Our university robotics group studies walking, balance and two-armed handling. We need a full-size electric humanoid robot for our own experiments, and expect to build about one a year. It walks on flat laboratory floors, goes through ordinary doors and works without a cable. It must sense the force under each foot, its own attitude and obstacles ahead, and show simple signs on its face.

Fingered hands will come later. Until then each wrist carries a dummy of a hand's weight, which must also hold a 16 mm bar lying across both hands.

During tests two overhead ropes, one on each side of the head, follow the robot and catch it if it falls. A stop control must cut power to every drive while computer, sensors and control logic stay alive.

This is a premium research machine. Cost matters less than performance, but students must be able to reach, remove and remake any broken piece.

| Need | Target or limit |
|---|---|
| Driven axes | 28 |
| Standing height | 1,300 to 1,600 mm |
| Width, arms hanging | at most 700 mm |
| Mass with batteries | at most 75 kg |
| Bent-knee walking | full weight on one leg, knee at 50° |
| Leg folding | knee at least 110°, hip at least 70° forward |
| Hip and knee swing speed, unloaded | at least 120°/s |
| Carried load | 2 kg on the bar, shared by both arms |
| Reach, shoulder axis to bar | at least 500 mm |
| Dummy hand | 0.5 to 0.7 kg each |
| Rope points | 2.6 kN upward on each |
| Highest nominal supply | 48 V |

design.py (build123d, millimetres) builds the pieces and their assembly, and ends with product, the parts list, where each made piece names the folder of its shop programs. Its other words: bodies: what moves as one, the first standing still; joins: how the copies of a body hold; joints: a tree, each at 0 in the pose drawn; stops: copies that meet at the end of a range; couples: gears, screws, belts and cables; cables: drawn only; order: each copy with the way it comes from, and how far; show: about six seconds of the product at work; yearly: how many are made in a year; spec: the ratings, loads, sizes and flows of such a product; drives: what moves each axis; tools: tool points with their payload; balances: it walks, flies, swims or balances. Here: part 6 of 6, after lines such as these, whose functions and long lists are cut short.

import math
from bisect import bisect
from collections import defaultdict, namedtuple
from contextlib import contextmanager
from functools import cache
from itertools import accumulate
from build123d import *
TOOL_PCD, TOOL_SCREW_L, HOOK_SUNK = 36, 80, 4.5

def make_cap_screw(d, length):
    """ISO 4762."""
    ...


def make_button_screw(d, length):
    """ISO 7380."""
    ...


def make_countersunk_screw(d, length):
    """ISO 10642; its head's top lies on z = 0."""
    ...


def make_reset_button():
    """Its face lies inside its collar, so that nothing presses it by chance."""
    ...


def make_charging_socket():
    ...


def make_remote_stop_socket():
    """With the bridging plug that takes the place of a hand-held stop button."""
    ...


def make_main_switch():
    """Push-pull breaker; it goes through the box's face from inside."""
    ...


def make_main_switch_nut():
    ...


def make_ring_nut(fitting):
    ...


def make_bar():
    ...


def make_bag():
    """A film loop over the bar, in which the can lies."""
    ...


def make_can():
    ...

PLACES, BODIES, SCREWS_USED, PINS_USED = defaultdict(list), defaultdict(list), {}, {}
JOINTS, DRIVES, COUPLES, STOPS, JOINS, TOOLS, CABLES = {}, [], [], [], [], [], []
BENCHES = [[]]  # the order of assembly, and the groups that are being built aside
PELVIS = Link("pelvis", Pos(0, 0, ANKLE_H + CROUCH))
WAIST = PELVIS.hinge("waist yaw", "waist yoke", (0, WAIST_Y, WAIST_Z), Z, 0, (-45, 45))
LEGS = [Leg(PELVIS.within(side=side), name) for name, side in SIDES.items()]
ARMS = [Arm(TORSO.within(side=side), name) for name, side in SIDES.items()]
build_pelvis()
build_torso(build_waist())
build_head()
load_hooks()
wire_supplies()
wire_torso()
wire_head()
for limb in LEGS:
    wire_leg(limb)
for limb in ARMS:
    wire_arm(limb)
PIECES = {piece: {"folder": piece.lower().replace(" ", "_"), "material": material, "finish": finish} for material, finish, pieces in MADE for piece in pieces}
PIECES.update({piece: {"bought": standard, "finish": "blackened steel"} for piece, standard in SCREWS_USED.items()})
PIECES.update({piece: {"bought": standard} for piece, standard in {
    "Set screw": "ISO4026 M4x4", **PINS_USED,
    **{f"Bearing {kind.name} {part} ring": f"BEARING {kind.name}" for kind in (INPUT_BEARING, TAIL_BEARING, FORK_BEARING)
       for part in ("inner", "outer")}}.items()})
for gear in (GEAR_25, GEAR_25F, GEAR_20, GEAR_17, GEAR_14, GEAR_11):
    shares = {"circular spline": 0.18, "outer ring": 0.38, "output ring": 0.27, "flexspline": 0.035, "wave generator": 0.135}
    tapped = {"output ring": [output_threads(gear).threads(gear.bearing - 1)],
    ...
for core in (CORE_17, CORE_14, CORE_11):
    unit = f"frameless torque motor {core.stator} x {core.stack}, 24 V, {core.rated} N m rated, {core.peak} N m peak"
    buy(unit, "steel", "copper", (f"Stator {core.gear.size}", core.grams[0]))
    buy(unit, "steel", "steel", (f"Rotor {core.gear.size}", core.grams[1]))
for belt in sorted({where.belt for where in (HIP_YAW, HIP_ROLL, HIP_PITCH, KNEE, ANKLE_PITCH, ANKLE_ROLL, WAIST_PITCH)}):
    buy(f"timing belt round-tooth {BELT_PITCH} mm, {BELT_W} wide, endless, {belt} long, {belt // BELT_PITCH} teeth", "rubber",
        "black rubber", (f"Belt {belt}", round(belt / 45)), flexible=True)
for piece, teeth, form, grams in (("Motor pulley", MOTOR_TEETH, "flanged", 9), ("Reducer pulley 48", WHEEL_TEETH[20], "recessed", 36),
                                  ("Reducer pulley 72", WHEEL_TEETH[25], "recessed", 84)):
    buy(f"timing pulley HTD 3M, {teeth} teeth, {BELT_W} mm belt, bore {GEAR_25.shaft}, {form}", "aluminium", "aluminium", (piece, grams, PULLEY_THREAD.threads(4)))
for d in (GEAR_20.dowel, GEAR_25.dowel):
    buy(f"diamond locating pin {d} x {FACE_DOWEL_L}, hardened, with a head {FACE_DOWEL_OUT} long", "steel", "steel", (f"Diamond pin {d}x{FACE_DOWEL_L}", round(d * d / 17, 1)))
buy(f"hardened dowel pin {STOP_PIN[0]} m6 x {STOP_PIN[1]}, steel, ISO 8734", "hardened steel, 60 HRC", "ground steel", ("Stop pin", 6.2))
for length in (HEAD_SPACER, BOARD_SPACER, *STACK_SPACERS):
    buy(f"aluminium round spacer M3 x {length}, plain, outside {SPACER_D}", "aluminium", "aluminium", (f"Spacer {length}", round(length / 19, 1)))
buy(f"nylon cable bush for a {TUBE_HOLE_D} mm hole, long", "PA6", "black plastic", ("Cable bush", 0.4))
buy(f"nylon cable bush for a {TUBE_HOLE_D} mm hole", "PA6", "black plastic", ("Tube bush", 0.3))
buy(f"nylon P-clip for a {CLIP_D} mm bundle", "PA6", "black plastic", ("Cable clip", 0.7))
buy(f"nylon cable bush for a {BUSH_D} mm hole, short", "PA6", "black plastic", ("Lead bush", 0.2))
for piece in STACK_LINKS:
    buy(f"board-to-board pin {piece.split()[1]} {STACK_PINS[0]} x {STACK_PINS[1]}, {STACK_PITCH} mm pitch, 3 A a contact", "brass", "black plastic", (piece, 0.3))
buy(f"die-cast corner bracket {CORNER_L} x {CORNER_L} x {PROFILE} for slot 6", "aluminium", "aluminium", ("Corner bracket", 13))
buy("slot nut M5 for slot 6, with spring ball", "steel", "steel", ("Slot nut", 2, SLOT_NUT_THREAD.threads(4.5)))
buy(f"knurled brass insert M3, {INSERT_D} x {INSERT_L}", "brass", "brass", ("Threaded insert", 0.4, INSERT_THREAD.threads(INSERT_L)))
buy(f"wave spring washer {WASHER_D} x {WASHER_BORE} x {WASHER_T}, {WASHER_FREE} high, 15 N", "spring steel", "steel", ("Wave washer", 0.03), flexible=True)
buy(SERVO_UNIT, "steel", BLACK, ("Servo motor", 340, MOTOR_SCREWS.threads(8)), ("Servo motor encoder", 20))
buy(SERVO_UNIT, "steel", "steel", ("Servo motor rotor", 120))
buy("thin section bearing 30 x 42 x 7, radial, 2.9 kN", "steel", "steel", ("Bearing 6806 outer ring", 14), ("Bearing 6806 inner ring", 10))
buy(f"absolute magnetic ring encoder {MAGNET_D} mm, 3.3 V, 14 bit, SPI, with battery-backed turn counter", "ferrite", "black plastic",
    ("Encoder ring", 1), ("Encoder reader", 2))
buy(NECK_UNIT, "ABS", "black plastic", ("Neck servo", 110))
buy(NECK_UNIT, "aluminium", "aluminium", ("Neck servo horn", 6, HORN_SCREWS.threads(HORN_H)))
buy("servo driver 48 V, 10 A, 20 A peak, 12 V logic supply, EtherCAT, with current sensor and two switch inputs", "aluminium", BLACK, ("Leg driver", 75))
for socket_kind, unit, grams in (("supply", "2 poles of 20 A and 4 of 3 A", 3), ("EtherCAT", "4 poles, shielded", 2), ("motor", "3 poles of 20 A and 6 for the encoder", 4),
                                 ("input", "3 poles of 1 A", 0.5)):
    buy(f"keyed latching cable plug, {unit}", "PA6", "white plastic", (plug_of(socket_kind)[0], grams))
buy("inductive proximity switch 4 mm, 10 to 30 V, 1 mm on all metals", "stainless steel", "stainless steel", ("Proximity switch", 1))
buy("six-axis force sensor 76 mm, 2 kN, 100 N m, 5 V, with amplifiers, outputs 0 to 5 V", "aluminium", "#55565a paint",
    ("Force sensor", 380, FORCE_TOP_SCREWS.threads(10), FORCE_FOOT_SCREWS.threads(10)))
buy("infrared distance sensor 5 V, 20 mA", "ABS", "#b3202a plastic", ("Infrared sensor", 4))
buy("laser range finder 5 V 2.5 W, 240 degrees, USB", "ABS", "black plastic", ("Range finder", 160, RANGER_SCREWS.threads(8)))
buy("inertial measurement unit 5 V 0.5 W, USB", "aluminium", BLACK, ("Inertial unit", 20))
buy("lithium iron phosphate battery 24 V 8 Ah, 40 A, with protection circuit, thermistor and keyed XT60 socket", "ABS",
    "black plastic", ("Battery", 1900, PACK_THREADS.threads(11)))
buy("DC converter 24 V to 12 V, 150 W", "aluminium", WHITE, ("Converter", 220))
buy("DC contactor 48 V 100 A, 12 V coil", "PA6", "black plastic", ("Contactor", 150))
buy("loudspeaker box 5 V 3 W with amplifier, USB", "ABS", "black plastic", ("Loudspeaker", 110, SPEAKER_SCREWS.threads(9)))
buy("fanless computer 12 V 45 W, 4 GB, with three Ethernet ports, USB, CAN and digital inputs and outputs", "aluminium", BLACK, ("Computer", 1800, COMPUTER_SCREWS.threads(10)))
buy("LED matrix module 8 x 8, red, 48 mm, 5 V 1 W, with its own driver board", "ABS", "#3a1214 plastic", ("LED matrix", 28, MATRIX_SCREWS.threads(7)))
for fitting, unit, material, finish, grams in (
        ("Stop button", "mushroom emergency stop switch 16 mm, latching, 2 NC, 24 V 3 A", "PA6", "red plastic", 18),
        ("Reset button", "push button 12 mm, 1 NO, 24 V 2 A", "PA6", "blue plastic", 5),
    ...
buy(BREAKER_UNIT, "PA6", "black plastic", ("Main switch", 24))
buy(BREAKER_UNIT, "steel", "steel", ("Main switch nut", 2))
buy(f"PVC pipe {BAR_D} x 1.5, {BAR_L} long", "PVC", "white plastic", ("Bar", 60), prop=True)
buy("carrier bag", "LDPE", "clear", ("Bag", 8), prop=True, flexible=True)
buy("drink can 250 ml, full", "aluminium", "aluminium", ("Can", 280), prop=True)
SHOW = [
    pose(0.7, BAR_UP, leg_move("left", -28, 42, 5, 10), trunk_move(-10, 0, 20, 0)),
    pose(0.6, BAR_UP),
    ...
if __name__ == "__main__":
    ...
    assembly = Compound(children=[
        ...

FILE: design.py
        *[at * piece for piece in [make_reset_button()] for at in PLACES["Reset button"]],  # Reset button
        *[at * piece for piece in [make_ring_nut("Reset button")] for at in PLACES["Reset button nut"]],  # Reset button nut
        *[at * piece for piece in [make_charging_socket()] for at in PLACES["Charging socket"]],  # Charging socket
        *[at * piece for piece in [make_ring_nut("Charging socket")] for at in PLACES["Charging socket nut"]],  # Charging socket nut
        *[at * piece for piece in [make_remote_stop_socket()] for at in PLACES["Remote stop socket"]],  # Remote stop socket
        *[at * piece for piece in [make_ring_nut("Remote stop socket")] for at in PLACES["Remote stop socket nut"]],  # Remote stop socket nut
        *[at * piece for piece in [make_main_switch()] for at in PLACES["Main switch"]],  # Main switch
        *[at * piece for piece in [make_main_switch_nut()] for at in PLACES["Main switch nut"]],  # Main switch nut
        *[at * piece for piece in [make_bar()] for at in PLACES["Bar"]],  # Bar
        *[at * piece for piece in [make_bag()] for at in PLACES["Bag"]],  # Bag
        *[at * piece for piece in [make_can()] for at in PLACES["Can"]],  # Can
        *[at * piece for piece in [make_button_screw(3, 8)] for at in PLACES["Button screw M3x8"]],  # Button screw M3x8
        *[at * piece for piece in [make_countersunk_screw(3, 8)] for at in PLACES["Countersunk screw M3x8"]],  # Countersunk screw M3x8
        *[at * piece for piece in [make_countersunk_screw(3, 10)] for at in PLACES["Countersunk screw M3x10"]],  # Countersunk screw M3x10
        *[at * piece for piece in [make_button_screw(3, 12)] for at in PLACES["Button screw M3x12"]],  # Button screw M3x12
        *[at * piece for piece in [make_button_screw(5, 10)] for at in PLACES["Button screw M5x10"]],  # Button screw M5x10
        *[at * piece for piece in [make_cap_screw(2, 6)] for at in PLACES["Screw M2x6"]],  # Screw M2x6
        *[at * piece for piece in [make_cap_screw(2.5, 35)] for at in PLACES["Screw M2.5x35"]],  # Screw M2.5x35
        *[at * piece for piece in [make_cap_screw(2.5, 45)] for at in PLACES["Screw M2.5x45"]],  # Screw M2.5x45
        *[at * piece for piece in [make_cap_screw(3, 8)] for at in PLACES["Screw M3x8"]],  # Screw M3x8
        *[at * piece for piece in [make_cap_screw(3, 10)] for at in PLACES["Screw M3x10"]],  # Screw M3x10
        *[at * piece for piece in [make_cap_screw(3, 12)] for at in PLACES["Screw M3x12"]],  # Screw M3x12
        *[at * piece for piece in [make_cap_screw(3, 16)] for at in PLACES["Screw M3x16"]],  # Screw M3x16
        *[at * piece for piece in [make_cap_screw(3, 20)] for at in PLACES["Screw M3x20"]],  # Screw M3x20
        *[at * piece for piece in [make_cap_screw(3, 25)] for at in PLACES["Screw M3x25"]],  # Screw M3x25
        *[at * piece for piece in [make_cap_screw(3, 35)] for at in PLACES["Screw M3x35"]],  # Screw M3x35
        *[at * piece for piece in [make_cap_screw(3, 50)] for at in PLACES["Screw M3x50"]],  # Screw M3x50
        *[at * piece for piece in [make_cap_screw(3, 60)] for at in PLACES["Screw M3x60"]],  # Screw M3x60
        *[at * piece for piece in [make_cap_screw(4, 10)] for at in PLACES["Screw M4x10"]],  # Screw M4x10
        *[at * piece for piece in [make_cap_screw(4, 12)] for at in PLACES["Screw M4x12"]],  # Screw M4x12
        *[at * piece for piece in [make_cap_screw(4, 16)] for at in PLACES["Screw M4x16"]],  # Screw M4x16
        *[at * piece for piece in [make_cap_screw(4, 35)] for at in PLACES["Screw M4x35"]],  # Screw M4x35
        *[at * piece for piece in [make_cap_screw(4, TOOL_SCREW_L)] for at in PLACES["Screw M4x80"]],  # Screw M4x80
        *[at * piece for piece in [make_cap_screw(5, 12)] for at in PLACES["Screw M5x12"]],  # Screw M5x12
        *[at * piece for piece in [make_cap_screw(5, 16)] for at in PLACES["Screw M5x16"]],  # Screw M5x16
        *[at * piece for piece in [make_cap_screw(5, 20)] for at in PLACES["Screw M5x20"]],  # Screw M5x20
        *[at * piece for piece in [make_cap_screw(5, 25)] for at in PLACES["Screw M5x25"]],  # Screw M5x25
    ])

product = {
    "name": "Research humanoid robot",
    "yearly": 1,
    "pieces": PIECES,
    "bodies": {PELVIS.name: BODIES[PELVIS.name], **BODIES},
    "joins": JOINS,
    "joints": list(JOINTS.values()),
    "couples": COUPLES,
    "stops": STOPS,
    "drives": DRIVES,
    "tools": TOOLS,
    "balances": True,
    "cables": CABLES,
    "order": BENCHES[0],
    "show": SHOW,
    "spec": {"grams": 68000, "volts": 48, "loads": [{"on": f"Rope lug-{n}", "newtons": 2600, "way": [0, 0, 1]} for n in (1, 2)]},  # either rope may catch a fall of 50 mm
}
